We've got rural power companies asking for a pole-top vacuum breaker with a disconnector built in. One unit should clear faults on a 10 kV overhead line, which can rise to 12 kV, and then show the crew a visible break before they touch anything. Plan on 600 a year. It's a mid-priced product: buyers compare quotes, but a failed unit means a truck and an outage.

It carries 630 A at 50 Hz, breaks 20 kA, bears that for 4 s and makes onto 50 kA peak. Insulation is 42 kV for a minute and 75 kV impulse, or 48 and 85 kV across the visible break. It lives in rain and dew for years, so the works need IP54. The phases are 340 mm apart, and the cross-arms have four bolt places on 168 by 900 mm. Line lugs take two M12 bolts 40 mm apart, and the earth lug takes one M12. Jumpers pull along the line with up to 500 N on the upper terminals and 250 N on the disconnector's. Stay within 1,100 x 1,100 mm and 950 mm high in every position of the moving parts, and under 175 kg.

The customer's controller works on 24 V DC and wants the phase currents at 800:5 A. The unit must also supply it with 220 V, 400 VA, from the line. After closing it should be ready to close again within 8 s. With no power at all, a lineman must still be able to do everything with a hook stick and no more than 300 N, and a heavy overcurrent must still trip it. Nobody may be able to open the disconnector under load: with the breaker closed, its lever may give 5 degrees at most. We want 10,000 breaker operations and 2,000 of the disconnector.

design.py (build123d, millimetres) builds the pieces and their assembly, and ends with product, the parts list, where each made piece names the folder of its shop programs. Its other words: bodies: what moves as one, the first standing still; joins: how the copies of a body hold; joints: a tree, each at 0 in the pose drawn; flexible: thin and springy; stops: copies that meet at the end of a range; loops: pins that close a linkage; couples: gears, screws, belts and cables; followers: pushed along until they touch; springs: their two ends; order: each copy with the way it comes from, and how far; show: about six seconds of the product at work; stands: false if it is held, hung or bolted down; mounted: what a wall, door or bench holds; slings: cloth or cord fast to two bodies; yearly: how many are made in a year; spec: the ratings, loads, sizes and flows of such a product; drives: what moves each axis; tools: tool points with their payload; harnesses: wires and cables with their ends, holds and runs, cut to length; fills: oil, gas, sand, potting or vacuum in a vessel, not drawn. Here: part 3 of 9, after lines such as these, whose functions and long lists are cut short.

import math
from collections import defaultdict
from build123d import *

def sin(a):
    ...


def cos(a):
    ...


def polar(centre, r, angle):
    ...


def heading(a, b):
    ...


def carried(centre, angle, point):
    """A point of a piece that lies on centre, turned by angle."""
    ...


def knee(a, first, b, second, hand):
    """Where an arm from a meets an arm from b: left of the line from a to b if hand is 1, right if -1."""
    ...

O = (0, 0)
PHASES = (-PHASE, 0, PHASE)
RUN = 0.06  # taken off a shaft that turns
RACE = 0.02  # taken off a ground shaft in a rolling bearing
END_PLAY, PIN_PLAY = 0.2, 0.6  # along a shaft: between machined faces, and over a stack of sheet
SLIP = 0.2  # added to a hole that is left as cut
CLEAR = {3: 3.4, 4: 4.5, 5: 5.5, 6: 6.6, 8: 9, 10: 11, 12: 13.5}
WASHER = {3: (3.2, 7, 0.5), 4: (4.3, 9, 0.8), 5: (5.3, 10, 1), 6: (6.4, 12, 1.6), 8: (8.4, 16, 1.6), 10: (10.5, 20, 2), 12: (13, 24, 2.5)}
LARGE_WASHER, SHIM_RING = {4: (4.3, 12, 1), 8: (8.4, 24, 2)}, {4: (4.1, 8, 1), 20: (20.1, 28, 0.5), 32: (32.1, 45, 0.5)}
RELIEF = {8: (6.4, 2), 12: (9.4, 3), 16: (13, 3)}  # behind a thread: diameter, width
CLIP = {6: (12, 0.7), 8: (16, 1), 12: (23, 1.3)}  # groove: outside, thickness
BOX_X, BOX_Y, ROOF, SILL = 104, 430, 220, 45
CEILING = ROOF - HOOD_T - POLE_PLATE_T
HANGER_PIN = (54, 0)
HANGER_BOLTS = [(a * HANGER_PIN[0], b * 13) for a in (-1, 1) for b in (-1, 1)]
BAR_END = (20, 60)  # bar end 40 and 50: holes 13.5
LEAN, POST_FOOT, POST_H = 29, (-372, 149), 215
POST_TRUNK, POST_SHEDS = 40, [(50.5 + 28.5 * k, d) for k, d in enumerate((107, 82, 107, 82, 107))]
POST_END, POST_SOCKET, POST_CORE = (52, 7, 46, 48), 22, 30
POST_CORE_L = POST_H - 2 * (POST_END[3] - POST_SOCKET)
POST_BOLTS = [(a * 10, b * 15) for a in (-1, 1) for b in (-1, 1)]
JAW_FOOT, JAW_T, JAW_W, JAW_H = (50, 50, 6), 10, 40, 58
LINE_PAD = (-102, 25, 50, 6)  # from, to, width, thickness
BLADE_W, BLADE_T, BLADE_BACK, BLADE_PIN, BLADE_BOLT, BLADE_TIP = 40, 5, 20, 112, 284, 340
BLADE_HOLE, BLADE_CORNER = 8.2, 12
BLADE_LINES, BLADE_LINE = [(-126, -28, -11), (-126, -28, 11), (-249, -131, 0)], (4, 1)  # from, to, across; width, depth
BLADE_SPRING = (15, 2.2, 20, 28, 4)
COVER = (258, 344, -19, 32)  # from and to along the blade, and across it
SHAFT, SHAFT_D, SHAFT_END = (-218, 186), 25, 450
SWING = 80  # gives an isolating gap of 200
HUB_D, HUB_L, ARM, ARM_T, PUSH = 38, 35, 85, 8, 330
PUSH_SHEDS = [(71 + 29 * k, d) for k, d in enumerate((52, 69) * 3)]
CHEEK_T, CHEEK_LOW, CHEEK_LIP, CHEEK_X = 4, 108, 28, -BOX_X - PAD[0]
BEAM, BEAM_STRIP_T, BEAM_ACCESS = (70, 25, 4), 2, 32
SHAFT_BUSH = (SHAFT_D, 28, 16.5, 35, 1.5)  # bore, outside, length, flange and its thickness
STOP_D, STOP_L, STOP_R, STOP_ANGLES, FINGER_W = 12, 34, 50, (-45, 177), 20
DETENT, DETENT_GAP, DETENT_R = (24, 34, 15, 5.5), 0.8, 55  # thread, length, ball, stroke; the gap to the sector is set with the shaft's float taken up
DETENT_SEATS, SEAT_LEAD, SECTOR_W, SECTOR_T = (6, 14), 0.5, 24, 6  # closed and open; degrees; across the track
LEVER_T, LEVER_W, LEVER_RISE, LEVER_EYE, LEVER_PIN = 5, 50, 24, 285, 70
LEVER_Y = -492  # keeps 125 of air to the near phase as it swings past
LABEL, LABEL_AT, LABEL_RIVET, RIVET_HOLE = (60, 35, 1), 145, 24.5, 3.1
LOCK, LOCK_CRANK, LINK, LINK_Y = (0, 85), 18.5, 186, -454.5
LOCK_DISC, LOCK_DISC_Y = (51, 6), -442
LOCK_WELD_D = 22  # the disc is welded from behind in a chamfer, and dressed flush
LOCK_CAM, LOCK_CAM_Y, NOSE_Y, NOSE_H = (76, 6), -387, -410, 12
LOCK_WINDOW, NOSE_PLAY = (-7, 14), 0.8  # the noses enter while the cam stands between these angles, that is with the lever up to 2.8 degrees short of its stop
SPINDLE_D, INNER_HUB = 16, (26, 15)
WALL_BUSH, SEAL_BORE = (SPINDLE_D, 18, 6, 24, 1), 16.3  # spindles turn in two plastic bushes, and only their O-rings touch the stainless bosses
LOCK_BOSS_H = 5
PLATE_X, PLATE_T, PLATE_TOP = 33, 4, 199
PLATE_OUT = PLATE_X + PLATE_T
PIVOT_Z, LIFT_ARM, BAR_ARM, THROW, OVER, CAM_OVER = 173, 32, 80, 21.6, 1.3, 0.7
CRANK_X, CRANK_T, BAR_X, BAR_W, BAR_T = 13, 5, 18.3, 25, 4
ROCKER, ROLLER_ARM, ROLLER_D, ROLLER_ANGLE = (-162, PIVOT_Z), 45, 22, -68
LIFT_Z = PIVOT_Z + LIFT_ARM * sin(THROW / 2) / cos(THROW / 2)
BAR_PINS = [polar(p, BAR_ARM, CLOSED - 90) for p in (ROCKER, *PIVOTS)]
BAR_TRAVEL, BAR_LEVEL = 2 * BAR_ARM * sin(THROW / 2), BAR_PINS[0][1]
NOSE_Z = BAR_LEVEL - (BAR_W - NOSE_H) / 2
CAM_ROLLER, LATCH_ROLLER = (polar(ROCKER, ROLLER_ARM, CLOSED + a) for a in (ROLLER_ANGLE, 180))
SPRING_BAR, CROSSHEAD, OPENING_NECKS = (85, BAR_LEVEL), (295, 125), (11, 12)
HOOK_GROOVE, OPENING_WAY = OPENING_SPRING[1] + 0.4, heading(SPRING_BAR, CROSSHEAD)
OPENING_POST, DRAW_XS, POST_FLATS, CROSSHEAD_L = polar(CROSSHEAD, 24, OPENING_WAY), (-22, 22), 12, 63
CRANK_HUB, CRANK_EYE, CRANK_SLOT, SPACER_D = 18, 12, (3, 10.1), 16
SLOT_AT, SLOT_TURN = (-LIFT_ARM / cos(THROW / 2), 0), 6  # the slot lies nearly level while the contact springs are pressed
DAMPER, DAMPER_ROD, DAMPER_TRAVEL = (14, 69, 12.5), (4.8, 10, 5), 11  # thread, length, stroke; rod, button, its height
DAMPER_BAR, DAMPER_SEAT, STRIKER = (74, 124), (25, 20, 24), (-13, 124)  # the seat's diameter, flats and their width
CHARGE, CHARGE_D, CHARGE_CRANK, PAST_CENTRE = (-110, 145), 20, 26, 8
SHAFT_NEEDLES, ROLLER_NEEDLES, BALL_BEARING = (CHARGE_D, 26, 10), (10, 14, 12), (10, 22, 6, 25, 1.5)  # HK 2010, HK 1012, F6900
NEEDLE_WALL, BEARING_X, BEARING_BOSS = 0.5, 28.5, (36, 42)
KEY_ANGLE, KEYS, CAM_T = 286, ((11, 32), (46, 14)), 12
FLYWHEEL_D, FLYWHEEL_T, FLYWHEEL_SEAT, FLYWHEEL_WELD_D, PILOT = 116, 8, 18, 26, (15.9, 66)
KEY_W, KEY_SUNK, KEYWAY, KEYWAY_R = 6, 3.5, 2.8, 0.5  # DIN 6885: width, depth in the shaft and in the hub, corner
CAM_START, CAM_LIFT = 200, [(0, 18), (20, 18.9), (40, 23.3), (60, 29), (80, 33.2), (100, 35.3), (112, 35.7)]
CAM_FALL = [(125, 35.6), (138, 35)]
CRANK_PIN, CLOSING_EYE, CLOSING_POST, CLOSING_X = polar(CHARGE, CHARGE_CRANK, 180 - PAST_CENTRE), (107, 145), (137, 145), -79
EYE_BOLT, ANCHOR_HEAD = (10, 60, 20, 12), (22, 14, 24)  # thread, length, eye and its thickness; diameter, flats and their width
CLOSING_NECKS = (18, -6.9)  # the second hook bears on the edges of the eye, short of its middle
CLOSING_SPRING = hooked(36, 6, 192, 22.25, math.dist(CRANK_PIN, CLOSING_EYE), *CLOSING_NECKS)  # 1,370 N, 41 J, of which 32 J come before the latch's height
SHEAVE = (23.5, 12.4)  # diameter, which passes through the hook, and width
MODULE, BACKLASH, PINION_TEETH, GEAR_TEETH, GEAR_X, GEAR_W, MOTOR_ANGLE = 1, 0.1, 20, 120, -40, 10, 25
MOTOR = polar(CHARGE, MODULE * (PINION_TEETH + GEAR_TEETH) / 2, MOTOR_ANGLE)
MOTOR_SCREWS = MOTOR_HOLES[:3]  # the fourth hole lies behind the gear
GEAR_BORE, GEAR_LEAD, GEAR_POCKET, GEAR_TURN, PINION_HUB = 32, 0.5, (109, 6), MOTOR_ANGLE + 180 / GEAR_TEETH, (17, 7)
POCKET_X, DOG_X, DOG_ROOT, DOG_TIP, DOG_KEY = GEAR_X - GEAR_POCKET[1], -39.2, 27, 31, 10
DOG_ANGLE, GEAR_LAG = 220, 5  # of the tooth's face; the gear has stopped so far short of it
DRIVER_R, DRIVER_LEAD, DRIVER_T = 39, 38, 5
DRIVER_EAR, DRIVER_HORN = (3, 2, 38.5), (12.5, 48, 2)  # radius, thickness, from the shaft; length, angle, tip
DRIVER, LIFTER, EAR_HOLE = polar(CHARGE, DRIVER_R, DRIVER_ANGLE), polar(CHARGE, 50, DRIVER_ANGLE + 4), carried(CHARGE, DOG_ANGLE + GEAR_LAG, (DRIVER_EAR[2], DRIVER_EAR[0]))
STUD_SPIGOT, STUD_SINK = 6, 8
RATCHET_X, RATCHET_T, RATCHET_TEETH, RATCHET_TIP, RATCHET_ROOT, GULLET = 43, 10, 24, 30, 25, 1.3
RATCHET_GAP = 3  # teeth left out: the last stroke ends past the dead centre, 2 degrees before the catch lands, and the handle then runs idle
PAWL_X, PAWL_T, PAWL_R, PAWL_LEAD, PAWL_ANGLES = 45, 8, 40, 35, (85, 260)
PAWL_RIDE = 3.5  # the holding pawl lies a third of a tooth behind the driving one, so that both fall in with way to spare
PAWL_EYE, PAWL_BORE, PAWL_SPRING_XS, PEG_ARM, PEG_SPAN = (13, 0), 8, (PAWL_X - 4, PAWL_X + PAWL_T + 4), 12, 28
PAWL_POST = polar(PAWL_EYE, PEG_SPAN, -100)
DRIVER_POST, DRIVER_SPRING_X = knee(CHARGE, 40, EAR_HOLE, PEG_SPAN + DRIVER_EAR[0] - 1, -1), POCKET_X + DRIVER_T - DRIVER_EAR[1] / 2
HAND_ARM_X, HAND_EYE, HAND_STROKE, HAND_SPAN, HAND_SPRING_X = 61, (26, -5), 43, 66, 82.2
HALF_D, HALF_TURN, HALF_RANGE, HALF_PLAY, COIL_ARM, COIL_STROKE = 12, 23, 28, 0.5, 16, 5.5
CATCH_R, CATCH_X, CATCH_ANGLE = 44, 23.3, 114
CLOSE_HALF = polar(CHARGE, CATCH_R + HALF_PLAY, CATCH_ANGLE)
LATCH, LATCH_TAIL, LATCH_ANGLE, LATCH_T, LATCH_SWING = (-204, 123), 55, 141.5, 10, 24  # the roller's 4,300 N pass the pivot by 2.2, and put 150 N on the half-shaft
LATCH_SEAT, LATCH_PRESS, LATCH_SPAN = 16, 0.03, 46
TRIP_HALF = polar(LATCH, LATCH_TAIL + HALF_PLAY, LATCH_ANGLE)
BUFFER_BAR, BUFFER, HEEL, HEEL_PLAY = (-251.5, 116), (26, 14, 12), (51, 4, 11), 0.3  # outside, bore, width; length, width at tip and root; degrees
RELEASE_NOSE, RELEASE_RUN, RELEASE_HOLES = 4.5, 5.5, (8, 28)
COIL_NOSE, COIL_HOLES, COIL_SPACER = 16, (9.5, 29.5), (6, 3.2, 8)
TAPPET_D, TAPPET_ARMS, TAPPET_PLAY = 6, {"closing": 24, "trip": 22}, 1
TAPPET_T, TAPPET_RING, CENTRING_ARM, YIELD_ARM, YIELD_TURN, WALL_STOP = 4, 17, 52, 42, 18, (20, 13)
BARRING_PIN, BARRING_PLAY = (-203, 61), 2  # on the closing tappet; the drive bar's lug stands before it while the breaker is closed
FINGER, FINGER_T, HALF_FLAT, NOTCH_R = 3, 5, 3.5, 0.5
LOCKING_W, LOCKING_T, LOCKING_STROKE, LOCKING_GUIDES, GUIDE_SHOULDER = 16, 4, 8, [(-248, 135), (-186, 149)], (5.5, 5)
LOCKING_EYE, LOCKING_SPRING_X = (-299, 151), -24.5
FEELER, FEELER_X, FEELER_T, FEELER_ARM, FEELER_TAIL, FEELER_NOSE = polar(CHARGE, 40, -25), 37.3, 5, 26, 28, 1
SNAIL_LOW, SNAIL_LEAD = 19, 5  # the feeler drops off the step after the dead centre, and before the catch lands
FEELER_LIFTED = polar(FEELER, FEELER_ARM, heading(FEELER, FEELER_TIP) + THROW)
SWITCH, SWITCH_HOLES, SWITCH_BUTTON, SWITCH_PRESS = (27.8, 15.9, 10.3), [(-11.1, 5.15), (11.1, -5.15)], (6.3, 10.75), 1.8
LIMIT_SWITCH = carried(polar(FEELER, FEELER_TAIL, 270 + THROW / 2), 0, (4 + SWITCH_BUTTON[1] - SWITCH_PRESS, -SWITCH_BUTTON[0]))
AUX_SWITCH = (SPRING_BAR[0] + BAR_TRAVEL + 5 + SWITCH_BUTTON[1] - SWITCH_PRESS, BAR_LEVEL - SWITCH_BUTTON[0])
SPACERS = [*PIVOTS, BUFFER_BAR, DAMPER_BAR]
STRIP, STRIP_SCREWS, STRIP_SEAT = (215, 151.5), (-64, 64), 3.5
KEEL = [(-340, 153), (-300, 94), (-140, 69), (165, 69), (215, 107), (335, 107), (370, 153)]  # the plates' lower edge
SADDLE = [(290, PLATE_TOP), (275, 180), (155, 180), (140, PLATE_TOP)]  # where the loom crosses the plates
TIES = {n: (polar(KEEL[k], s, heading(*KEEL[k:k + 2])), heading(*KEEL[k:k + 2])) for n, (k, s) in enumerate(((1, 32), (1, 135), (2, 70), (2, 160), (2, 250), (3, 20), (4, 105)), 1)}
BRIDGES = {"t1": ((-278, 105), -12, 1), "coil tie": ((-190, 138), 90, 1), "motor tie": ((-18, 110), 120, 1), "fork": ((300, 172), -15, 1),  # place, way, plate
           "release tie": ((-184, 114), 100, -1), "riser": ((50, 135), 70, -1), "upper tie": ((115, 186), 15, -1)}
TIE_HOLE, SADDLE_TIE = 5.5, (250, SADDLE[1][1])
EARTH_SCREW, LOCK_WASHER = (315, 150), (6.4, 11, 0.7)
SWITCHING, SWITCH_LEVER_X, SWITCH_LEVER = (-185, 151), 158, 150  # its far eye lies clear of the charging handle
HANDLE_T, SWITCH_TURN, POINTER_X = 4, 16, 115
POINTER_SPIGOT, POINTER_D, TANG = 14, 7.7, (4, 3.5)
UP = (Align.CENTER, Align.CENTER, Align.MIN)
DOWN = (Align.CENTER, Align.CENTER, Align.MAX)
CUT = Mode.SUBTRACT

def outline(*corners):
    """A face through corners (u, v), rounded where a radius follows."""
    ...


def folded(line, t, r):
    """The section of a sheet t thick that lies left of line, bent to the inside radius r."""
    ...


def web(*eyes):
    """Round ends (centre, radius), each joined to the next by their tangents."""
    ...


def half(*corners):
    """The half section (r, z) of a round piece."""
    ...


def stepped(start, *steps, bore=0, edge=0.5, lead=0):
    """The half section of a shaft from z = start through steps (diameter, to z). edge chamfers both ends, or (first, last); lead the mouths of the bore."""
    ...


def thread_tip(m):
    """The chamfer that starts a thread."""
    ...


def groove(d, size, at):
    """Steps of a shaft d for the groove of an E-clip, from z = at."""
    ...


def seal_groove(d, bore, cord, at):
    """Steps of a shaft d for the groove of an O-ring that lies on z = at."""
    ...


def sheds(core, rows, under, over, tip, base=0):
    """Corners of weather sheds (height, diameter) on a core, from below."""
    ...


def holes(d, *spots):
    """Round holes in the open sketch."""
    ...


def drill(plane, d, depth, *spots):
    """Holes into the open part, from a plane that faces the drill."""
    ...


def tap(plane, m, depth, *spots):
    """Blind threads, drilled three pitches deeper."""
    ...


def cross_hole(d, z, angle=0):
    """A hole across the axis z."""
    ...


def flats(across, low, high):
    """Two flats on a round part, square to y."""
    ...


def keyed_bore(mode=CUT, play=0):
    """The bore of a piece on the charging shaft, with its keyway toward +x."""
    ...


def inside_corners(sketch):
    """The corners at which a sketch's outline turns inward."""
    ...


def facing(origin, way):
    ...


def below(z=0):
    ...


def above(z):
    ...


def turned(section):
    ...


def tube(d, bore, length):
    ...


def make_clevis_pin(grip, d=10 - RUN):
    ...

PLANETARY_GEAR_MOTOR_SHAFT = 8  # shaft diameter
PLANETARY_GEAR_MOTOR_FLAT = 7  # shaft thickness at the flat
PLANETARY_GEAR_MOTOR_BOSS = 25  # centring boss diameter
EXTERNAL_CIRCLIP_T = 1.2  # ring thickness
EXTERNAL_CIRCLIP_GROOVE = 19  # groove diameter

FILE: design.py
def make_post_beam():  # its back is coped to clear the cheeks' bends, and its legs are welded to their webs
    w, h, t = BEAM
    with BuildPart() as beam:
        extrude(Plane.XZ * folded([(w / 2, -h), (w / 2, 0), (-w / 2, 0), (-w / 2, -h)], t, t), BOX_Y, both=True)
        with Locations((0, -BOX_Y), (0, BOX_Y)):
            Box(w, 2 * CHEEK_T + 1, 2 * t, align=DOWN, mode=CUT)
        drill(Plane.XY, CLEAR[12], t, *[(0, y) for y in PHASES])
    return beam.part


def make_beam_strip():  # closes the beam to a box, which the lines' pull can't twist; the posts' bolts go in through its holes
    w, _, t = BEAM
    with BuildPart() as strip:
        with BuildSketch():
            RectangleRounded(w - t, 2 * BOX_Y - 1, 2)
            holes(BEAM_ACCESS, *[(0, y) for y in PHASES])
        extrude(amount=BEAM_STRIP_T)
    return strip.part


def make_shaft_boss():  # it stands outward, so that the stop finger meets its pin close to the cheek
    return turned(stepped(0, (36, CHEEK_T), (42, SHAFT_BUSH[2] - SHAFT_BUSH[4]), bore=SHAFT_BUSH[1], lead=0.5))


def make_stop_pin():
    return turned(stepped(0, (STOP_D, STOP_L)))


STOP_HUB_Y, SHAFT_FLOAT = BOX_Y - SHAFT_BUSH[4] - HUB_L / 2, 1  # the detent keeps the near hub on its bush
HUB_YS = (LEVER_Y + HUB_L / 2, -STOP_HUB_Y, *PHASES, STOP_HUB_Y - SHAFT_FLOAT)


def make_disconnector_shaft():
    with BuildPart() as shaft:
        revolve(stepped(-SHAFT_END, (SHAFT_D - RUN, -LEVER_Y - 1), edge=1.5), Axis.Z)
        for y in HUB_YS:
            cross_hole(8, -y, 90)
    return shaft.part


def make_shaft_hub():
    with BuildPart() as hub:
        revolve(stepped(-HUB_L / 2, (HUB_D, HUB_L / 2), bore=SHAFT_D, edge=1, lead=0.5), Axis.Z)
        cross_hole(8, 0, 90)
    return hub.part


def make_shaft_arm():
    with BuildPart() as arm:
        with BuildSketch():
            add(web((O, 16), ((ARM, 0), 12)))
            holes(HUB_D, O)
            holes(10, (ARM, 0))
        extrude(amount=ARM_T / 2, both=True)
    return arm.part


def make_stop_finger():
    with BuildPart() as finger:
        with BuildSketch():
            RectangleRounded(STOP_R + 8, FINGER_W, 3, align=(Align.MIN, Align.CENTER))
            holes(HUB_D, O)
        extrude(amount=ARM_T / 2, both=True)
    return finger.part


def make_detent_sector():  # its leading flank meets the far stop pin; its track and seats are hardened
    first, last = (polar(O, DETENT_R, s * SWING / 2) for s in (-1, 1))
    with BuildPart() as sector:
        with BuildSketch():
            add(web(*[(p, SECTOR_W / 2) for p in (first, O, last)]))
            SlotArc(Edge.make_three_point_arc(first, (DETENT_R, 0), last), SECTOR_W)
            add(outline(O, first, (DETENT_R, 0), last))
            holes(HUB_D, O)
            for s, d in zip((-1, 1), DETENT_SEATS):
                holes(d, polar(O, DETENT_R, s * (SWING / 2 + SEAT_LEAD)))
        extrude(amount=SECTOR_T / 2, both=True)
    return sector.part


def make_lever():
    w = LEVER_W / 2
    with BuildPart() as lever:
        with BuildSketch() as face:
            SlotOverall(2 * (LEVER_EYE + w + 1), 58)
            Rectangle(2 * (LEVER_EYE + LEVER_W), LEVER_W, mode=Mode.INTERSECT)
            fillet(face.vertices().filter_by(lambda v: abs(v.Y) > w - 1), 8)
            for s in (-1, 1):
                notch = [(-113, w), (-30, -12, 11), (-30, 14, 9), (-45, 19, 2), (-43, w), (-43, w + 5), (-113, w + 5)]
                add(outline(*[(s * (LEVER_EYE + c[0]), *c[1:]) for c in notch]), mode=CUT)
                holes(40, (s * LEVER_EYE, 0))
                holes(RIVET_HOLE, (s * LABEL_AT - LABEL_RIVET, 0), (s * LABEL_AT + LABEL_RIVET, 0))
                fillet(face.vertices().sort_by_distance((s * (LEVER_EYE + notch[4][0]), w))[0], 3)
        extrude(amount=LEVER_T)
    return lever.part


def make_label():
    with BuildPart() as label:
        with BuildSketch():
            RectangleRounded(*LABEL[:2], 1)
            holes(RIVET_HOLE, (-LABEL_RIVET, 0), (LABEL_RIVET, 0))
        extrude(amount=LABEL[2])
    return label.part


def make_lever_pin():
    eye = LINK_Y - LEVER_Y
    return turned(stepped(0, (18, eye - 8 - END_PLAY), *groove(10 - RUN, 8, eye + 8 + END_PLAY), (10 - RUN, eye + 12)))


def make_post_end():
    flange, t, d, h = POST_END
    with BuildPart() as end:
        revolve(stepped(0, (flange, t), (d, h), edge=0), Axis.Z)
        drill(above(h), POST_CORE, POST_SOCKET)
        tap(below(), 12, 16)  # blind, so that no water reaches the core
        tap(below(), 6, 11, *POST_BOLTS)
    return end.part


def make_post_core():
    return tube(POST_CORE, 0, POST_CORE_L)


def make_post_sheath():
    flange, t, d, h = POST_END
    r, room = flange / 2, [(POST_CORE / 2, h), (d / 2, h), (d / 2, t)]
    ribs = sheds(POST_TRUNK, POST_SHEDS, 2.5, 7, 2.5)
    return turned(half(*room, (r, t), (r, POST_SHEDS[0][0] - 2.5, 2), *ribs[1:-1], (r, POST_SHEDS[-1][0] + 6, 2), (r, POST_H - t), *[(x, POST_H - z) for x, z in room[::-1]]))


def make_jaw_foot():
    with BuildPart() as foot:
        with BuildSketch():
            RectangleRounded(*JAW_FOOT[:2], 4)
            Rectangle(JAW_W + 0.1, JAW_T + 0.1, mode=CUT)
            holes(CLEAR[6], *POST_BOLTS)
        extrude(amount=JAW_FOOT[2])
    return foot.part


JAW_FLANK = [(JAW_T / 2, 0), (JAW_T / 2, JAW_H - 8), (JAW_T / 2 - 2, JAW_H)]  # its bevels lead the blades on
JAW_SECTION = [*JAW_FLANK, *[(-y, z) for y, z in JAW_FLANK[::-1]]]


def make_jaw():
    with BuildPart() as jaw:
        extrude(Plane.YZ * outline(*JAW_SECTION), JAW_W / 2, both=True)
    return jaw.part


def make_line_pad():
    x0, x1, w, t = LINE_PAD
    with BuildPart() as pad:
        with BuildSketch():
            with Locations(((x0 + x1) / 2, 0)):
                RectangleRounded(x1 - x0, w, 4)
            with Locations((10, 0)):
                RectangleRounded(JAW_W + 24, JAW_T + 1, 2, mode=CUT)
            holes(CLEAR[6], *POST_BOLTS)
            holes(CLEAR[12], *[(x0 + s, 0) for s in BAR_END])  # bar end 50
        extrude(amount=t)
    return pad.part


def make_blade():
    with BuildPart() as blade:
        with BuildSketch():
            flank = [(BLADE_BACK, BLADE_W / 2 - BLADE_CORNER, 3), (BLADE_BACK - BLADE_CORNER, BLADE_W / 2, 3), (-BLADE_TIP, BLADE_W / 2, 5)]
            add(outline(*flank, *[(x, -y, r) for x, y, r in flank[::-1]]))
            holes(BLADE_HOLE, O, (-BLADE_BOLT, 0))
            holes(10, (-BLADE_PIN, 0))
        extrude(amount=BLADE_T)
        with BuildSketch(above(BLADE_T)):
            for start, end, across in BLADE_LINES:
                with Locations(((start + end) / 2, across)):
                    SlotCenterToCenter(end - start, BLADE_LINE[0])
        extrude(amount=-BLADE_LINE[1], mode=CUT)
    return blade.part


def make_blade_spacer():  # keeps the blades apart when they are out of the jaw
    return tube(14, 8.4, JAW_T - 0.5)


def make_blade_cover():
    """It sits on the blades' backs, and its keyholes snap over the spring and the washer of the bolt."""
    a, b, low, high = COVER
    w, back, t = JAW_T / 2 + BLADE_T, BLADE_W / 2, 2.5
    with BuildPart() as cover:
        extrude(outline((-b, low), (-a, low), (-a, high, 3), (-b, high, 3)), w + t, both=True)
        fillet([e for e in cover.edges() if abs(e.center().Z) > w and e.center().Y > low + 1], 1.5)
        extrude(outline((t - b, low), (-a, low), (-a, back), (-a - t, back), (-a - t, high - t), (t - b, high - t)), w, both=True, mode=CUT)
        with Locations((10 - BLADE_TIP, back)):
            Box(t, high - t - back, 2 * w, align=(Align.CENTER, Align.MIN, Align.CENTER))  # rib
        with BuildSketch(), Locations((-BLADE_BOLT, 0)):
            Circle(BLADE_SPRING[0] / 2)
            Rectangle(9, -low, align=(Align.CENTER, Align.MAX))
        extrude(amount=w + t, both=True, mode=CUT)
        drill(above(w + t), WASHER[8][1], t, (-BLADE_BOLT, 0))
    return cover.part


FERRULE, PUSH_CORE, PUSH_SHEATH = (24, 66, 217), (16, 36, 247), (31, 252)  # diameter, from, to; for the ferrules, the gap between them
FORK, EYE_FLATS = (20, ARM_T + 1, -12, 25), (JAW_T - 2 * END_PLAY, -49, 11)  # across the flats, gap, from, to


def push_fork_section():
    (d, top, _), (core, floor, _), end = FERRULE, PUSH_CORE, FORK[2]
    return half((0, end), (d / 2, end, 4), (d / 2, top), (core / 2, top), (core / 2, floor), (0, floor))


def make_push_fork():
    across, gap, end, root = FORK
    with BuildPart() as fork:
        revolve(push_fork_section(), Axis.Z)
        flats(across, end, root)
        with Locations((0, 0, end)):
            Box(FERRULE[0], gap, root - end, align=UP, mode=CUT)
        cross_hole(10, 0, 90)
    return fork.part


def make_push_eye():
    """Its origin is the eye."""
    d, low, floor, shoulder = FERRULE[0], FERRULE[2] - PUSH, PUSH_CORE[2] - PUSH, PUSH_SHEATH[1] + 2 - PUSH
    with BuildPart() as eye:
        revolve(half((0, floor), (PUSH_CORE[0] / 2, floor), (PUSH_CORE[0] / 2, low), (d / 2, low), (d / 2, shoulder, 1), (6, shoulder, 2), (6, -50), (9, -36), (9, 11, 3), (0, 11)), Axis.Z)
        flats(*EYE_FLATS)
        cross_hole(10, 0, 90)
    return eye.part


def make_push_core():
    return tube(PUSH_CORE[0], 0, PUSH_CORE[2] - PUSH_CORE[1])


def make_push_sheath():
    (d, a, b), (low, high), core = FERRULE, PUSH_SHEATH, PUSH_CORE[0]
    ribs = sheds(26, PUSH_SHEDS, 2, 6, 2.5)
    return turned(half((core / 2, a), (d / 2, a), (d / 2, low), (16, low, 1), (16, PUSH_SHEDS[0][0] - 2, 2), *ribs[1:-1], (16, PUSH_SHEDS[-1][0] + 5.5, 2), (16, high, 1), (d / 2, high), (d / 2, b), (core / 2, b)))


# ---------------------------------------------------------------- interlock
LINK_FLAT, LINK_ROD, LINK_EYE, LINK_THREAD = (-11, 76, 23, 6), (76, 166), 42, 35  # along the link, from the disc's pin
LINK_SEAT = 13  # the pin's collar sits in a round seat at the slot's end, and is too thick to enter the slot


def make_link_flat():
    a, b, w, t = LINK_FLAT
    with BuildPart() as flat:
        with BuildSketch():
            add(outline((a, -w / 2, 2), (b, -w / 2, 1), (b, w / 2, 1), (a, w / 2, 2)))
            with Locations((15, 0)):
                SlotCenterToCenter(32, 8.4, mode=CUT)
            holes(LINK_SEAT + SLIP, O)
        extrude(amount=t / 2, both=True)
    return flat.part


def make_link_rod():
    return turned(stepped(0, (10, LINK_ROD[1] - LINK_ROD[0]), edge=(0, thread_tip(10))))


def make_link_eye():
    with BuildPart() as eye:
        with BuildSketch():
            add(outline((-LINK_EYE, -10), (11, -10, 6), (11, 10, 6), (-LINK_EYE, 10)))
            holes(10, O)
        extrude(amount=8, both=True)
        tap(facing((-LINK_EYE, 0, 0), (-1, 0, 0)), 10, 26)
    return eye.part


def make_link_pin():
    shoulder, (neck, width), back = LOCK_DISC_Y - LINK_Y - LINK_FLAT[3] / 2, RELIEF[8], -END_PLAY - CLIP[8][1]
    return turned(stepped(back - 2.5, *groove(10 - RUN, 8, back), (10 - RUN, LOCK_DISC[1] + END_PLAY), (18, shoulder), (LINK_SEAT, shoulder + 5), (neck, shoulder + 5 + width), (8, shoulder + 17), edge=(0.5, thread_tip(8))))


def make_interlock_disc():
    with BuildPart() as disc:
        with BuildSketch():
            Circle(LOCK_DISC[0] / 2)
            holes(10, (LOCK_CRANK, 0))
            holes(3, *[polar(O, LOCK_CRANK, 30 + 120 * k) for k in range(3)])
        extrude(amount=LOCK_DISC[1])
        with Locations(below()):
            CounterSinkHole(SPINDLE_D / 2, LOCK_WELD_D / 2, counter_sink_angle=90)
    return disc.part


SPINDLE_SEAL, POINTER_SEAL, LOCK_SEAL_Y = (13, 2), (5.5, 1.5), 6 - BOX_Y
LOCK_HUB_Y = LOCK_CAM_Y - LOCK_CAM[1] - INNER_HUB[1] / 2


def make_interlock_shaft():
    d = SPINDLE_D - RUN
    with BuildPart() as shaft:
        collar, disc = LOCK_CAM_Y + BOX_Y + LOCK_BOSS_H + WALL_BUSH[4] + END_PLAY, LOCK_CAM_Y - LOCK_DISC_Y
        revolve(stepped(0, *seal_groove(d, *SPINDLE_SEAL, LOCK_CAM_Y - LOCK_SEAL_Y), (d, collar), (20, disc), (d, disc + LOCK_DISC[1] + 1.5)), Axis.Z)
        cross_hole(5, LOCK_CAM_Y - LOCK_HUB_Y, 90)
    return shaft.part


def make_interlock_cam():  # the drive bars and the locking bar enter its flared notches only while the blades lie in their jaws
    r, root = LOCK_CAM[0] / 2, BAR_X - 2
    low, high = (NOSE_Z - LOCK[1] + s * (NOSE_H / 2 + NOSE_PLAY) for s in (-1, 1))
    with BuildPart() as cam:
        with BuildSketch() as face:
            Circle(r)
            for s in (-1, 1):
                upper, lower = ([carried(O, -turn, (s * x, z)) for x in (0, 2 * r)] for z, turn in zip((high, low), LOCK_WINDOW[::s]))
                add(outline(*[*lower, *upper[::-1]][::s]), mode=CUT)
            Circle(root)
            fillet(inside_corners(face), 1)
            holes(SPINDLE_D + SLIP, O)
        extrude(amount=LOCK_CAM[1])
    return cam.part


def make_inner_hub():
    d, length = INNER_HUB
    with BuildPart() as hub:
        revolve(stepped(-length / 2, (d, length / 2), bore=SPINDLE_D, lead=0.5), Axis.Z)
        cross_hole(5, 0, 90)
    return hub.part


# ---------------------------------------------------------------- spring mechanism
PAWL_PIVOTS = [polar(CHARGE, PAWL_R, a) for a in PAWL_ANGLES]
PAWL_TURNS = (PAWL_ANGLES[0] + PAWL_RIDE, PAWL_ANGLES[1])
PAWL_POSTS = [carried(p, a, PAWL_POST) for p, a in zip(PAWL_PIVOTS, PAWL_TURNS)]
PAWL_EYES = [carried(p, a, PAWL_EYE) for p, a in zip(PAWL_PIVOTS, PAWL_TURNS)]
STROKE_END = heading(CHARGE, PAWL_POSTS[1]) - HAND_STROKE
HAND_STOPS = [polar(PAWL_PIVOTS[1], 9 + STOP_D / 2, PAWL_ANGLES[1] + 78), polar(polar(CHARGE, math.dist(CHARGE, PAWL_POSTS[1]), STROKE_END), 6 + STOP_D / 2, STROKE_END - 78)]
# Half-shafts: place, way of release, angles of the flat and of the spring's peg
HALF_SHAFTS = {"closing": (CLOSE_HALF, -1, CATCH_ANGLE + 180 + HALF_TURN, 90), "trip": (TRIP_HALF, 1, LATCH_ANGLE + 180 - HALF_TURN, 180)}
HALF_POSTS = {n: carried(p, peg, (PEG_ARM, -way * PEG_SPAN)) for n, (p, way, _, peg) in HALF_SHAFTS.items()}
# Solenoids: half-shaft, angle of the arm that they push, kind, right (1) or left (-1) plate. Each phase has its overcurrent release
COIL_ARMS = {"closing coil": ("closing", 90, "Solenoid", 1), "trip coil": ("trip", 122, "Solenoid", 1), "overcurrent release": ("trip", 270, "Release", 1),
             "second release": ("trip", 270, "Release", -1), "third release": ("trip", 90, "Release", -1)}
COIL_KINDS = {"Solenoid": (COIL_NOSE, 0, 3, COIL_HOLES), "Release": (RELEASE_NOSE, RELEASE_RUN, 4, RELEASE_HOLES)}  # nose, free run, screws and their places
COIL_SIZES = {n: COIL_KINDS[kind] for n, (_, _, kind, _) in COIL_ARMS.items()}
COIL_WAYS = {n: arm + 90 * HALF_SHAFTS[shaft][1] for n, (shaft, arm, *_) in COIL_ARMS.items()}
COILS = {n: polar(polar(HALF_SHAFTS[shaft][0], COIL_ARM, arm), -sum(COIL_SIZES[n][:2]) - FINGER, COIL_WAYS[n]) for n, (shaft, arm, *_) in COIL_ARMS.items()}
COILS_ON = {hand: [n for n in COILS if COIL_ARMS[n][3] == hand] for hand in (1, -1)}
COIL_SCREWS = {n: [polar(p, -s, COIL_WAYS[n]) for s in COIL_SIZES[n][3]] for n, p in COILS.items()}
TAPPETS = [carried(p, heading(p, SWITCHING), (TAPPET_ARMS[n], -way * (FINGER + TAPPET_PLAY + TAPPET_D / 2))) for n, (p, way, *_) in HALF_SHAFTS.items()]
LATCH_PEG_X, LATCH_PEG = -45, 282
LATCH_POST = carried(LATCH, LATCH_PEG, (PEG_ARM, -LATCH_SPAN))
TRIP_WAY, TRIP_REACH = heading(SWITCHING, TAPPETS[1]), math.dist(SWITCHING, TAPPETS[1])
CENTRING_EYE, CENTRING_POST = (polar(SWITCHING, r, TRIP_WAY) for r in (CENTRING_ARM, CENTRING_ARM + HAND_SPAN))
TAPPET_FLANK, PRONG_OFF = math.degrees(math.acos((TAPPET_RING - 6) / CENTRING_ARM)), math.degrees(math.asin((5 + TAPPET_D / 2) / TRIP_REACH))
WALL_STOPS = [carried(SWITCHING, TRIP_WAY + s * (SWITCH_TURN + TAPPET_FLANK), (TAPPET_RING + WALL_STOP[0] / 2, -s * 42)) for s in (-1, 1)]
YIELD_EYE = polar(SWITCHING, YIELD_ARM, TRIP_WAY + YIELD_TURN + PRONG_OFF)
YIELD_POST = knee(SWITCHING, YIELD_ARM, YIELD_EYE, HAND_SPAN, 1)
FEELER_EYE = polar(FEELER, FEELER_TAIL, 270 - THROW / 2)
LOCKING_POST = polar(LOCKING_EYE, PEG_SPAN, 0)
FEELER_POST, FEELER_SPRING_X = polar(FEELER_EYE, PEG_SPAN, 210), 49.5
SPINDLE_X = FEELER_X + FEELER_T + END_PLAY
JOURNAL_X, RACE_X, FLYWHEEL_X = PLATE_X - 1 - END_PLAY, PLATE_X - BALL_BEARING[4] - END_PLAY, GEAR_X - GEAR_W - END_PLAY - SHIM_RING[32][2] - FLYWHEEL_T


def seen_from(centre, *points):
    return [(p[0] - centre[0], p[1] - centre[1]) for p in points]


def switch_screws(place):
    return [carried(place, 90, h) for h in SWITCH_HOLES]

def side_plate(hand):
    """The right (1) or left (-1) plate of the mechanism; its inner face lies on z = 0."""
    with BuildPart() as plate:
        with BuildSketch():
            add(outline((-372, 153, 6), *[(*p, 10) for p in KEEL], (392, 153, 6), (392, PLATE_TOP, 6), *[(*p, 6) for p in SADDLE],
                        (-28, PLATE_TOP), (-36, CEILING - 1), (-266, CEILING - 1), (-274, PLATE_TOP), (-372, PLATE_TOP, 6)))
            holes(12, *SPACERS, LATCH, OPENING_POST)
            holes(BALL_BEARING[1], CLOSE_HALF, TRIP_HALF)
            holes(BEARING_BOSS[0], CHARGE)
            holes(18, ROCKER)
            holes(20, *[(y, LIFT_Z) for y in PHASES])  # the yokes' pins go in here
            slot = SPRING_BAR[0] - 5 - BAR_ARM * (sin(THROW / 2 + OVER) - sin(THROW / 2))
            with Locations((slot, BAR_LEVEL - 0.5)):
                RectangleRounded(SPRING_BAR[0] + BAR_TRAVEL + 5 - slot, 14, 4, align=(Align.MIN, Align.CENTER), mode=CUT)
            holes(3, *switch_screws(AUX_SWITCH), *[(STRIP[0] + y, STRIP[1]) for y in STRIP_SCREWS])
            holes(TIE_HOLE, *[polar(p, 7, a + 90) for p, a in TIES.values()], *[polar(p, s * 5, a + 90) for p, a, on in BRIDGES.values() if on == hand for s in (-1, 1)])
            for n in COILS_ON[hand]:
                holes(CLEAR[COIL_SIZES[n][2]], *COIL_SCREWS[n])
            holes(CLEAR[6], EARTH_SCREW)
            if hand > 0:
                holes(44, MOTOR)
                holes(TIE_HOLE, polar(SADDLE_TIE, 7, -90))
                holes(12, CLOSING_POST)
                holes(STOP_D + SLIP, *HAND_STOPS)
                holes(3, *switch_screws(LIMIT_SWITCH))
                holes(PAWL_BORE + SLIP, PAWL_PIVOTS[0])
                holes(4, FEELER, PAWL_POSTS[0], FEELER_POST)
            else:
                holes(PLANETARY_GEAR_MOTOR_BOSS, MOTOR)
                holes(CLEAR[4], *[carried(MOTOR, MOTOR_ANGLE, s) for s in MOTOR_SCREWS])
                holes(18, CLOSING_POST)
                holes(6, LIFTER)
                holes(4, LATCH_POST, LOCKING_POST, *HALF_POSTS.values(), *LOCKING_GUIDES)
        extrude(amount=hand * PLATE_T)
        hanger = folded([(PLATE_TOP - 1, 0), (CEILING, 0), (CEILING, hand * 32)][::hand], PLATE_T, PLATE_T)
        for y in PHASES:
            extrude(Plane.YZ.offset(y) * hanger, 23, both=True)
        drill(Plane.XZ.offset(PLATE_T - CEILING), CLEAR[6], PLATE_T, *[(y + v, u - hand * PLATE_X) for y in PHASES for u, v in HANGER_BOLTS if u * hand > 0])
        if hand > 0:
            drill(Plane.XZ.offset(PLATE_T - CEILING), 5, PLATE_T, *[(y, HANGER_PIN[0] - PLATE_X) for y in PHASES[:2]])
    return plate.part


def make_right_plate():
    return side_plate(1)


def make_left_plate():
    return side_plate(-1)


BAR_TIP = PLATE_OUT - 0.5


def cross_bar_section(*steps):
    return stepped(-BAR_TIP, (12 - RUN, -PLATE_X), *steps, (SPACER_D - RUN, PLATE_X), (12 - RUN, BAR_TIP))


def cross_bar(*steps):
    """A bar between the side plates, with a spigot and a tapped hole at each end."""
    with BuildPart() as bar:
        revolve(cross_bar_section(*steps), Axis.Z)
        tap(above(BAR_TIP), 8, 17)
        tap(below(-BAR_TIP), 8, 17)
    return bar.part


def make_spacer_bar():
    return cross_bar()


def make_buffer_bar():
    _, bore, w = BUFFER
    return cross_bar((SPACER_D - RUN, -w / 2), (bore, w / 2))


def spring_post_blank():
    return turned(cross_bar_section())


def make_spring_post():  # its spigots lie in the side plates, and let it line up with the spring; each screw is locked on its flats by a nut
    with BuildPart() as post:
        add(spring_post_blank())
        flats(POST_FLATS, -BAR_TIP, BAR_TIP)
        for z in DRAW_XS:
            cross_hole(CLEAR[6], z, 90)
    return post.part


def crosshead_blank():
    end = CROSSHEAD_L / 2
    return turned(stepped(-end, (SPACER_D, -HOOK_GROOVE / 2), (OPENING_NECKS[1], HOOK_GROOVE / 2), (SPACER_D, end)))


def make_crosshead():
    with BuildPart() as crosshead:
        add(crosshead_blank())
        for z in DRAW_XS:
            cross_hole(6, z, 90)
    return crosshead.part


def spring_anchor_blank():
    d, _, width = ANCHOR_HEAD
    with BuildPart() as anchor:
        revolve(stepped(CLOSING_X - width / 2, (d, CLOSING_X + width / 2 + 3), (18 - RUN, PLATE_X), (12 - RUN, BAR_TIP)), Axis.Z)
        tap(above(BAR_TIP), 8, 17)
    return anchor.part


def make_spring_anchor():
    _, across, width = ANCHOR_HEAD
    with BuildPart() as anchor:
        add(spring_anchor_blank())
        flats(across, CLOSING_X - width / 2, CLOSING_X + width / 2)
        cross_hole(CLEAR[10], CLOSING_X, 90)
    return anchor.part


def damper_bar_blank():
    d, _, width = DAMPER_SEAT
    return cross_bar((SPACER_D - RUN, -width / 2 - 4), (d, width / 2 + 4))


def make_damper_bar():
    _, across, width = DAMPER_SEAT
    with BuildPart() as bar:
        add(damper_bar_blank())
        flats(across, -width / 2, width / 2)
        cross_hole(DAMPER[0], 0, 90)
    return bar.part


def make_crank_hub():
    return turned(stepped(-JOURNAL_X, (26, -CRANK_X), (30, CRANK_X), (26, JOURNAL_X), bore=SPACER_D + 2, lead=0.5))


def make_crank_plate():  # the flanks of its slot are hardened
    with BuildPart() as plate:
        with BuildSketch():
            add(web(((-LIFT_ARM - 1, 0), CRANK_EYE), (O, CRANK_HUB), ((0, -BAR_ARM), CRANK_EYE)))
            holes(26 + SLIP, O)
            holes(10, (0, -BAR_ARM))
            with Locations(SLOT_AT):
                SlotCenterToCenter(*CRANK_SLOT, rotation=SLOT_TURN, mode=CUT)
        extrude(amount=CRANK_T)
    return plate.part


def make_drive_bar():
    """Its origin is the rocker's pin; its nose is the bolt of the interlock, its lug bars a second closing, and the pin in its ear strikes the damper."""
    pins = seen_from(BAR_PINS[0], *BAR_PINS, SPRING_BAR, STRIKER)
    ear, top = pins[-1][0], pins[-1][1] + 11
    lug, low = seen_from(BAR_PINS[0], carried(BARRING_PIN, 0, (TAPPET_D / 2 + BARRING_PLAY, -6)))[0]
    nose, shoulder, end, w = NOSE_Y - BAR_PINS[0][0], LOCK_CAM_Y + 4 - BAR_PINS[0][0], pins[3][0] + 14, BAR_W / 2
    with BuildPart() as bar:
        with BuildSketch():
            add(outline((nose, -w, 2), (lug, -w, 4), (lug, low, 2), (lug + 8, low, 2), (lug + 18, -w, 6), (end, -w, 6), (end, w, 6),
                        (ear + 17, w, 6), (ear + 9, top, 8), (ear - 9, top, 8), (ear - 17, w, 6), (shoulder + 12, w), (shoulder, NOSE_H - w, 4), (nose, NOSE_H - w, 2)))
            holes(10, *pins)
        extrude(amount=BAR_T)
    return bar.part


def make_spring_bar():
    end = PLATE_OUT + SWITCH[2]
    return turned(stepped(-end, (10 - RUN, -BAR_X + END_PLAY), (14, -HOOK_GROOVE / 2), (OPENING_NECKS[0], HOOK_GROOVE / 2), (14, BAR_X - END_PLAY), (10 - RUN, end)))


def rocker_shaft_blank():
    with BuildPart() as shaft:
        revolve(stepped(-PLATE_OUT - 1, (16 - RUN, -JOURNAL_X), (20, -CRANK_X), (25, CRANK_X), (20, JOURNAL_X), (16 - RUN, SPINDLE_X)), Axis.Z)
        drill(above(SPINDLE_X), 5, SPINDLE_X - PLATE_X + 1)
    return shaft.part


def make_rocker_shaft():
    with BuildPart() as shaft:
        add(rocker_shaft_blank())
        with Locations((0, 0, SPINDLE_X)):
            Box(16, TANG[0] + 0.1, TANG[1] + 0.5, align=DOWN, mode=CUT)  # for the tang of the pointer's spindle
    return shaft.part


def make_rocker_plate():
    pins = [(-ROLLER_ARM, 0), (0, -BAR_ARM), polar(O, ROLLER_ARM, ROLLER_ANGLE)]
    with BuildPart() as plate:
        with BuildSketch():
            add(web((pins[0], 11), (O, 17), (pins[1], CRANK_EYE)))
            add(web((pins[2], 11), ((0, -25), 12)))
            holes(20 + SLIP, O)
            holes(10, *pins)
        extrude(amount=CRANK_T)
    return plate.part


def make_roller():
    return turned(stepped(END_PLAY - CRANK_X, (ROLLER_D, CRANK_X - END_PLAY), bore=ROLLER_NEEDLES[1], lead=0.5))


def make_roller_pin():  # the needles run on it
    return make_clevis_pin(2 * (CRANK_X + CRANK_T), 10 - RACE)


def make_bearing_boss():
    (_, bore, length), (seat, flange) = SHAFT_NEEDLES, BEARING_BOSS
    return turned(stepped(0, (flange, PLATE_X - BEARING_X), (seat + 0.07, length), bore=bore, lead=0.5))


def charging_shaft_section():
    """The crank is welded on its spigot; its pilot carries the hand arm."""
    d, end = CHARGE_D - RACE, RATCHET_X + RATCHET_T
    return stepped(FLYWHEEL_X, (FLYWHEEL_SEAT - 0.05, FLYWHEEL_X + FLYWHEEL_T), (d, end), (EXTERNAL_CIRCLIP_GROOVE, end + EXTERNAL_CIRCLIP_T + 0.1), (d, end + 4), PILOT)


KEYWAYS = [*KEYS, (FLYWHEEL_X + FLYWHEEL_T + DOG_KEY / 2, DOG_KEY + KEY_W)]  # middle, length


def make_charging_shaft():
    with BuildPart() as shaft:
        revolve(charging_shaft_section(), Axis.Z)
        for z, length in KEYWAYS:
            with BuildSketch(Plane.YZ.offset(CHARGE_D / 2 - KEY_SUNK)), Locations((0, z)):
                SlotOverall(length, KEY_W, rotation=90)
            extrude(amount=KEY_SUNK, mode=CUT)
    return shaft.part


def make_cam():
    lift, fall = ([polar(O, r, CAM_START + a - KEY_ANGLE) for a, r in rows] for rows in (CAM_LIFT, CAM_FALL))
    base, last = CAM_LIFT[0][1], heading(O, fall[-1]) + 3
    with BuildPart() as cam:
        with BuildSketch() as face:
            with BuildLine():
                back = ThreePointArc(polar(O, base, last), polar(O, base, last + 70), lift[0])
                crest = ThreePointArc(lift[-1], *fall)
                Spline(*lift, tangents=[back % 1, crest % 0], tangent_scalars=[1, 1])
                Polyline(fall[-1], polar(O, CAM_FALL[-1][1] - 2, last), polar(O, base, last))
            make_face()
            fillet(face.vertices().sort_by_distance(polar(O, base, last))[0], 5.5)
            keyed_bore()
        extrude(amount=CAM_T / 2, both=True)
    return cam.part


def tip_on_half_shaft(reach, hand):
    """The corner of a catch that rests on a half-shaft which lies along +x."""
    face = HALF_D / 2 - 0.05
    return math.sqrt(reach**2 - face**2), hand * face


def make_closing_catch():
    tip = tip_on_half_shaft(CATCH_R, 1)
    with BuildPart() as catch:
        revolve(stepped(CAM_T / 2 - CATCH_X, (31, 0), edge=0), Axis.Z)
        with BuildSketch() as face:
            Circle(17)
            add(outline(*[carried(O, CATCH_ANGLE - KEY_ANGLE, p) for p in ((0, tip[1]), tip, polar(O, CATCH_R, 17), (3, 15))]))
            fillet(inside_corners(face), 6.5)
        extrude(amount=BEARING_X - END_PLAY - CATCH_X)
        fillet([e for e in catch.edges() if e.is_closed and abs(e.center().Z) < 0.1], NOTCH_R)
        with BuildSketch():
            keyed_bore(Mode.ADD)
        extrude(amount=CATCH_X, both=True, mode=CUT)
    return catch.part


def make_spring_crank():
    """It is a flywheel as well, which gives the latch its time. The shaft is welded into its chamfer, and dressed flush."""
    with BuildPart() as crank:
        with BuildSketch():
            Circle(FLYWHEEL_D / 2)
            holes(14, polar(O, CHARGE_CRANK, 180 - PAST_CENTRE - KEY_ANGLE))
        extrude(amount=FLYWHEEL_T)
        with Locations(below()):
            CounterSinkHole(FLYWHEEL_SEAT / 2, FLYWHEEL_WELD_D / 2, counter_sink_angle=90)
    return crank.part


def make_cam_sleeve():
    return turned(stepped(END_PLAY - BEARING_X, (30, -CAM_T / 2), bore=CHARGE_D + SLIP))


SHEAVE_CLIP_X = CLOSING_X - SHEAVE[1] / 2 - END_PLAY - CLIP[8][1]


def make_crank_pin():  # the sheave's needles run on it
    race = ROLLER_NEEDLES[0] - RACE
    return turned(stepped(SHEAVE_CLIP_X - 1.8, *groove(race, 8, SHEAVE_CLIP_X), (race, CLOSING_X + SHEAVE[1] / 2 + END_PLAY), (18, FLYWHEEL_X), (13.95, FLYWHEEL_X + FLYWHEEL_T)))


def make_spring_sheave():  # it lies still in the closing spring's hook, and the crank pin turns in it
    (d, width), w = SHEAVE, CLOSING_SPRING[1] + 0.4
    return turned(stepped(-width / 2, (d, -w / 2), (CLOSING_NECKS[0], w / 2), (d, width / 2), bore=ROLLER_NEEDLES[1], lead=0.5))


def teeth(count):
    """Involute teeth, 20 degrees; one points along +x."""
    pitch = MODULE * count / 2
    base, root, tip = pitch * cos(20), pitch - 1.25 * MODULE, pitch + MODULE
    foot = max(base, root)

    def flank(s, r):
        roll = math.acos(min(base / r, 1))
        return polar(O, r, s * math.degrees((math.pi * MODULE / 2 - BACKLASH) / (2 * pitch) + math.tan(math.radians(20)) - math.radians(20) - math.tan(roll) + roll))

    with BuildSketch() as wheel:
        with BuildSketch(mode=Mode.PRIVATE) as tooth:
            with BuildLine():
                for s in (-1, 1):
                    ThreePointArc(*[flank(s, r) for r in (foot, pitch, tip)])
                RadiusArc(flank(1, tip), flank(-1, tip), tip)
                Polyline(flank(1, foot), flank(1, root - 1), flank(-1, root - 1), flank(-1, foot))
            make_face()
        Circle(root)
        with PolarLocations(0, count):
            add(tooth.sketch)
    return wheel.sketch


def gear_section(d):
    """The turned wheel, d across; its pocket looks toward +z."""
    bore, pocket, floor, lead = GEAR_BORE / 2, GEAR_POCKET[0] / 2, GEAR_W - GEAR_POCKET[1], GEAR_LEAD
    return half((bore, lead), (bore + lead, 0), (d / 2, 0), (d / 2, GEAR_W), (pocket + lead, GEAR_W), (pocket, GEAR_W - lead), (pocket, floor), (bore + lead, floor), (bore, floor - lead))


GEAR_STUD, GEAR_POST = (carried(O, -GEAR_TURN, p) for p in seen_from(CHARGE, DRIVER, DRIVER_POST))


def make_gear():
    with BuildPart() as gear:
        extrude(teeth(GEAR_TEETH), GEAR_W)
        revolve(gear_section(MODULE * (GEAR_TEETH + 4)), Axis.Z, mode=Mode.INTERSECT)
        drill(above(GEAR_W), 4, GEAR_W, GEAR_POST)
        with Locations(Pos(*GEAR_STUD) * Rot(180, 0, 0)):
            CounterSinkHole(STUD_SPIGOT / 2, STUD_SINK / 2, counter_sink_angle=90)
    return gear.part


def dog_outline():
    """A snail, which lifts the pawl gently as the shaft runs ahead."""
    face = DOG_ANGLE - KEY_ANGLE
    rise = face + 150
    with BuildSketch() as dog:
        with BuildLine():
            CenterArc(O, DOG_ROOT, face, 150)
            CenterArc(polar(O, (DOG_ROOT - DOG_TIP) / 2, rise), (DOG_ROOT + DOG_TIP) / 2, rise, 180)
            CenterArc(O, DOG_TIP, rise + 180, 30)
            Line(polar(O, DOG_TIP, face), polar(O, DOG_ROOT, face))
        make_face()
        fillet(inside_corners(dog), GULLET)
    return dog.sketch


def make_dog_wheel():
    back, end = POCKET_X + END_PLAY - DOG_X, FLYWHEEL_X + FLYWHEEL_T - DOG_X
    with BuildPart() as wheel:
        extrude(dog_outline(), -back, dir=(0, 0, -1))
        Cylinder((GEAR_BORE - RUN) / 2, -end, align=DOWN)
        with BuildSketch():
            keyed_bore(Mode.ADD)
        extrude(amount=end, mode=CUT)
    return wheel.part


def make_driving_pawl():
    """Its flat nose pushes the tooth on a line that passes inside its pivot, and so draws itself in; the lifting pin meets its horn."""
    wheel, (ear, ear_t, reach), (length, angle, tip) = (-DRIVER_R, 0), DRIVER_EAR, DRIVER_HORN
    hole = carried(wheel, -DRIVER_LEAD, (reach, ear))
    toe, brow, cheek = (polar(wheel, r, -DRIVER_LEAD) for r in (DOG_ROOT + 0.05, DOG_TIP + 3, reach))
    with BuildPart() as pawl:
        with BuildSketch() as body:
            Circle(7)
            add(web((O, 4), (polar(O, length, angle), tip)))
            add(outline((-3, 2), (*toe, GULLET + 0.1), brow, (3, -5)))
            fillet(inside_corners(body), 3.2)
        extrude(amount=DRIVER_T)
        with BuildSketch(above(DRIVER_T)):
            add(web((O, 7), (hole, ear)))
            add(outline(O, brow, cheek))
        extrude(amount=-ear_t)
        drill(above(DRIVER_T), PAWL_BORE, DRIVER_T)
        drill(above(DRIVER_T), 2, ear_t, hole)
    return pawl.part


def driver_stud(*end):
    """A headed stud; end gives the corners of its spigot's tip."""
    top, d = DRIVER_T + END_PLAY, PAWL_BORE - RUN
    return turned(half(*end, (STUD_SPIGOT / 2, 0), (d / 2, 0), (d / 2, top), (6, top), (6, top + 0.9), (5.7, top + 1.2), (0, top + 1.2)))


GEAR_WEB, SINK_DEPTH = GEAR_W - GEAR_POCKET[1], (STUD_SINK - STUD_SPIGOT) / 2


def make_driver_stud():  # riveted flush into the gear
    return driver_stud((0, -GEAR_WEB), (STUD_SINK / 2, -GEAR_WEB), (STUD_SPIGOT / 2, SINK_DEPTH - GEAR_WEB))


def driver_stud_blank():
    spread = STUD_SINK / STUD_SPIGOT
    length = GEAR_WEB + SINK_DEPTH * (spread**2 + spread - 2) / 3
    return driver_stud((0, -length), (STUD_SPIGOT / 2, -length))


def make_pinion():
    d, length = PINION_HUB
    with BuildPart() as pinion:
        extrude(teeth(PINION_TEETH), GEAR_W)
        Cylinder(d / 2, length, align=DOWN)
        extrude(flatted_bore(PLANETARY_GEAR_MOTOR_SHAFT, PLANETARY_GEAR_MOTOR_FLAT - PLANETARY_GEAR_MOTOR_SHAFT / 2, 0, play=0.04), GEAR_W, both=True, mode=CUT)
        drill(facing((d / 2, 0, -length / 2), (1, 0, 0)), 4, 6)  # set screw
    return pinion.part


def ratchet_corners(gap):
    corners = []
    for k in range(1, RATCHET_TEETH + 1):
        face = PAWL_ANGLES[1] - PAWL_LEAD - KEY_ANGLE + 360 * k / RATCHET_TEETH
        if k <= RATCHET_TEETH - gap:
            corners.append((*polar(O, RATCHET_TIP, face), 0.3))
        corners.append((*polar(O, RATCHET_ROOT, face), GULLET))
    return corners


def make_ratchet_wheel():
    with BuildPart() as wheel:
        with BuildSketch():
            add(outline(*ratchet_corners(RATCHET_GAP)))
            keyed_bore()
        extrude(amount=RATCHET_T)
    return wheel.part


def make_switch_cam():
    """A snail, which keeps the feeler lifted until the spring is charged."""
    high, step = round(math.dist(CHARGE, FEELER_LIFTED) - FEELER_NOSE, 1), heading(CHARGE, FEELER_LIFTED) - SNAIL_LEAD - KEY_ANGLE
    rise = step + 30
    with BuildPart() as cam:
        with BuildSketch():
            with BuildLine():
                CenterArc(O, SNAIL_LOW, step, 30)
                CenterArc(polar(O, (SNAIL_LOW - high) / 2, rise), (SNAIL_LOW + high) / 2, rise, 180)
                CenterArc(O, high, rise + 180, 150)
                Line(polar(O, high, step), polar(O, SNAIL_LOW, step))
            make_face()
            keyed_bore(play=SLIP)
        extrude(amount=4)
    return cam.part


def make_pawl():
    """Its round nose beds between the face of one tooth and the back of the next."""
    wheel, nose = (-PAWL_R, 0), GULLET + 0.05
    root = polar(wheel, RATCHET_ROOT, -PAWL_LEAD)
    gape = heading(root, polar(wheel, RATCHET_TIP, 360 / RATCHET_TEETH - PAWL_LEAD)) + PAWL_LEAD
    tip, heel = (polar(root, reach, gape / 2 - PAWL_LEAD) for reach in ((nose + 0.02) / sin(gape / 2), 14))
    with BuildPart() as pawl:
        with BuildSketch() as face:
            add(web((PAWL_EYE, 4.5), (O, 7), (heel, 4.5), (tip, nose)))
            fillet(inside_corners(face), 3.2)
            holes(PAWL_BORE, O)
            holes(4, PAWL_EYE)
        extrude(amount=PAWL_T)
    return pawl.part


def make_pawl_stud():
    seat, d = PAWL_X - PLATE_OUT, PAWL_BORE - RUN
    return turned(stepped(-PLATE_T, (PAWL_BORE, 0), (12, seat - END_PLAY), *groove(d, 6, seat + PAWL_T + END_PLAY), (d, seat + PAWL_T + 2.4)))


def make_hand_arm():
    pivot, post = seen_from(CHARGE, PAWL_PIVOTS[1], PAWL_POSTS[1])
    with BuildPart() as arm:
        with BuildSketch():
            add(web((polar(O, *HAND_EYE), 5), (O, 14), (pivot, 9), (post, 6)))
            holes(SPINDLE_D, O)
            holes(PAWL_BORE + SLIP, pivot)
            holes(4, post, polar(O, *HAND_EYE))
        extrude(amount=6)
    return arm.part


def make_trip_latch():
    (y, z), tip = seen_from(LATCH, LATCH_ROLLER)[0], tip_on_half_shaft(LATCH_TAIL, -1)
    top, (length, end, root) = z - ROLLER_D / 2, HEEL
    heel = heading(LATCH, BUFFER_BAR) + math.degrees(math.asin(BUFFER[0] / 2 / math.dist(LATCH, BUFFER_BAR))) + HEEL_PLAY
    with BuildPart() as latch:
        with BuildSketch() as face:
            Circle(14)
            add(outline((11, 3), (y + 2.5, top, 0.8), (-26, top), polar(O, LATCH_TAIL, LATCH_ANGLE - 14), carried(O, LATCH_ANGLE, tip), carried(O, LATCH_ANGLE, (0, tip[1]))))
            add(Rot(0, 0, heel) * outline(O, (length, 0, 1.5), (length, end, 1.5), (0, root)))
            fillet(inside_corners(face), 6.5)
            holes(LATCH_SEAT, O)
        extrude(amount=LATCH_T / 2, both=True)
    return latch.part
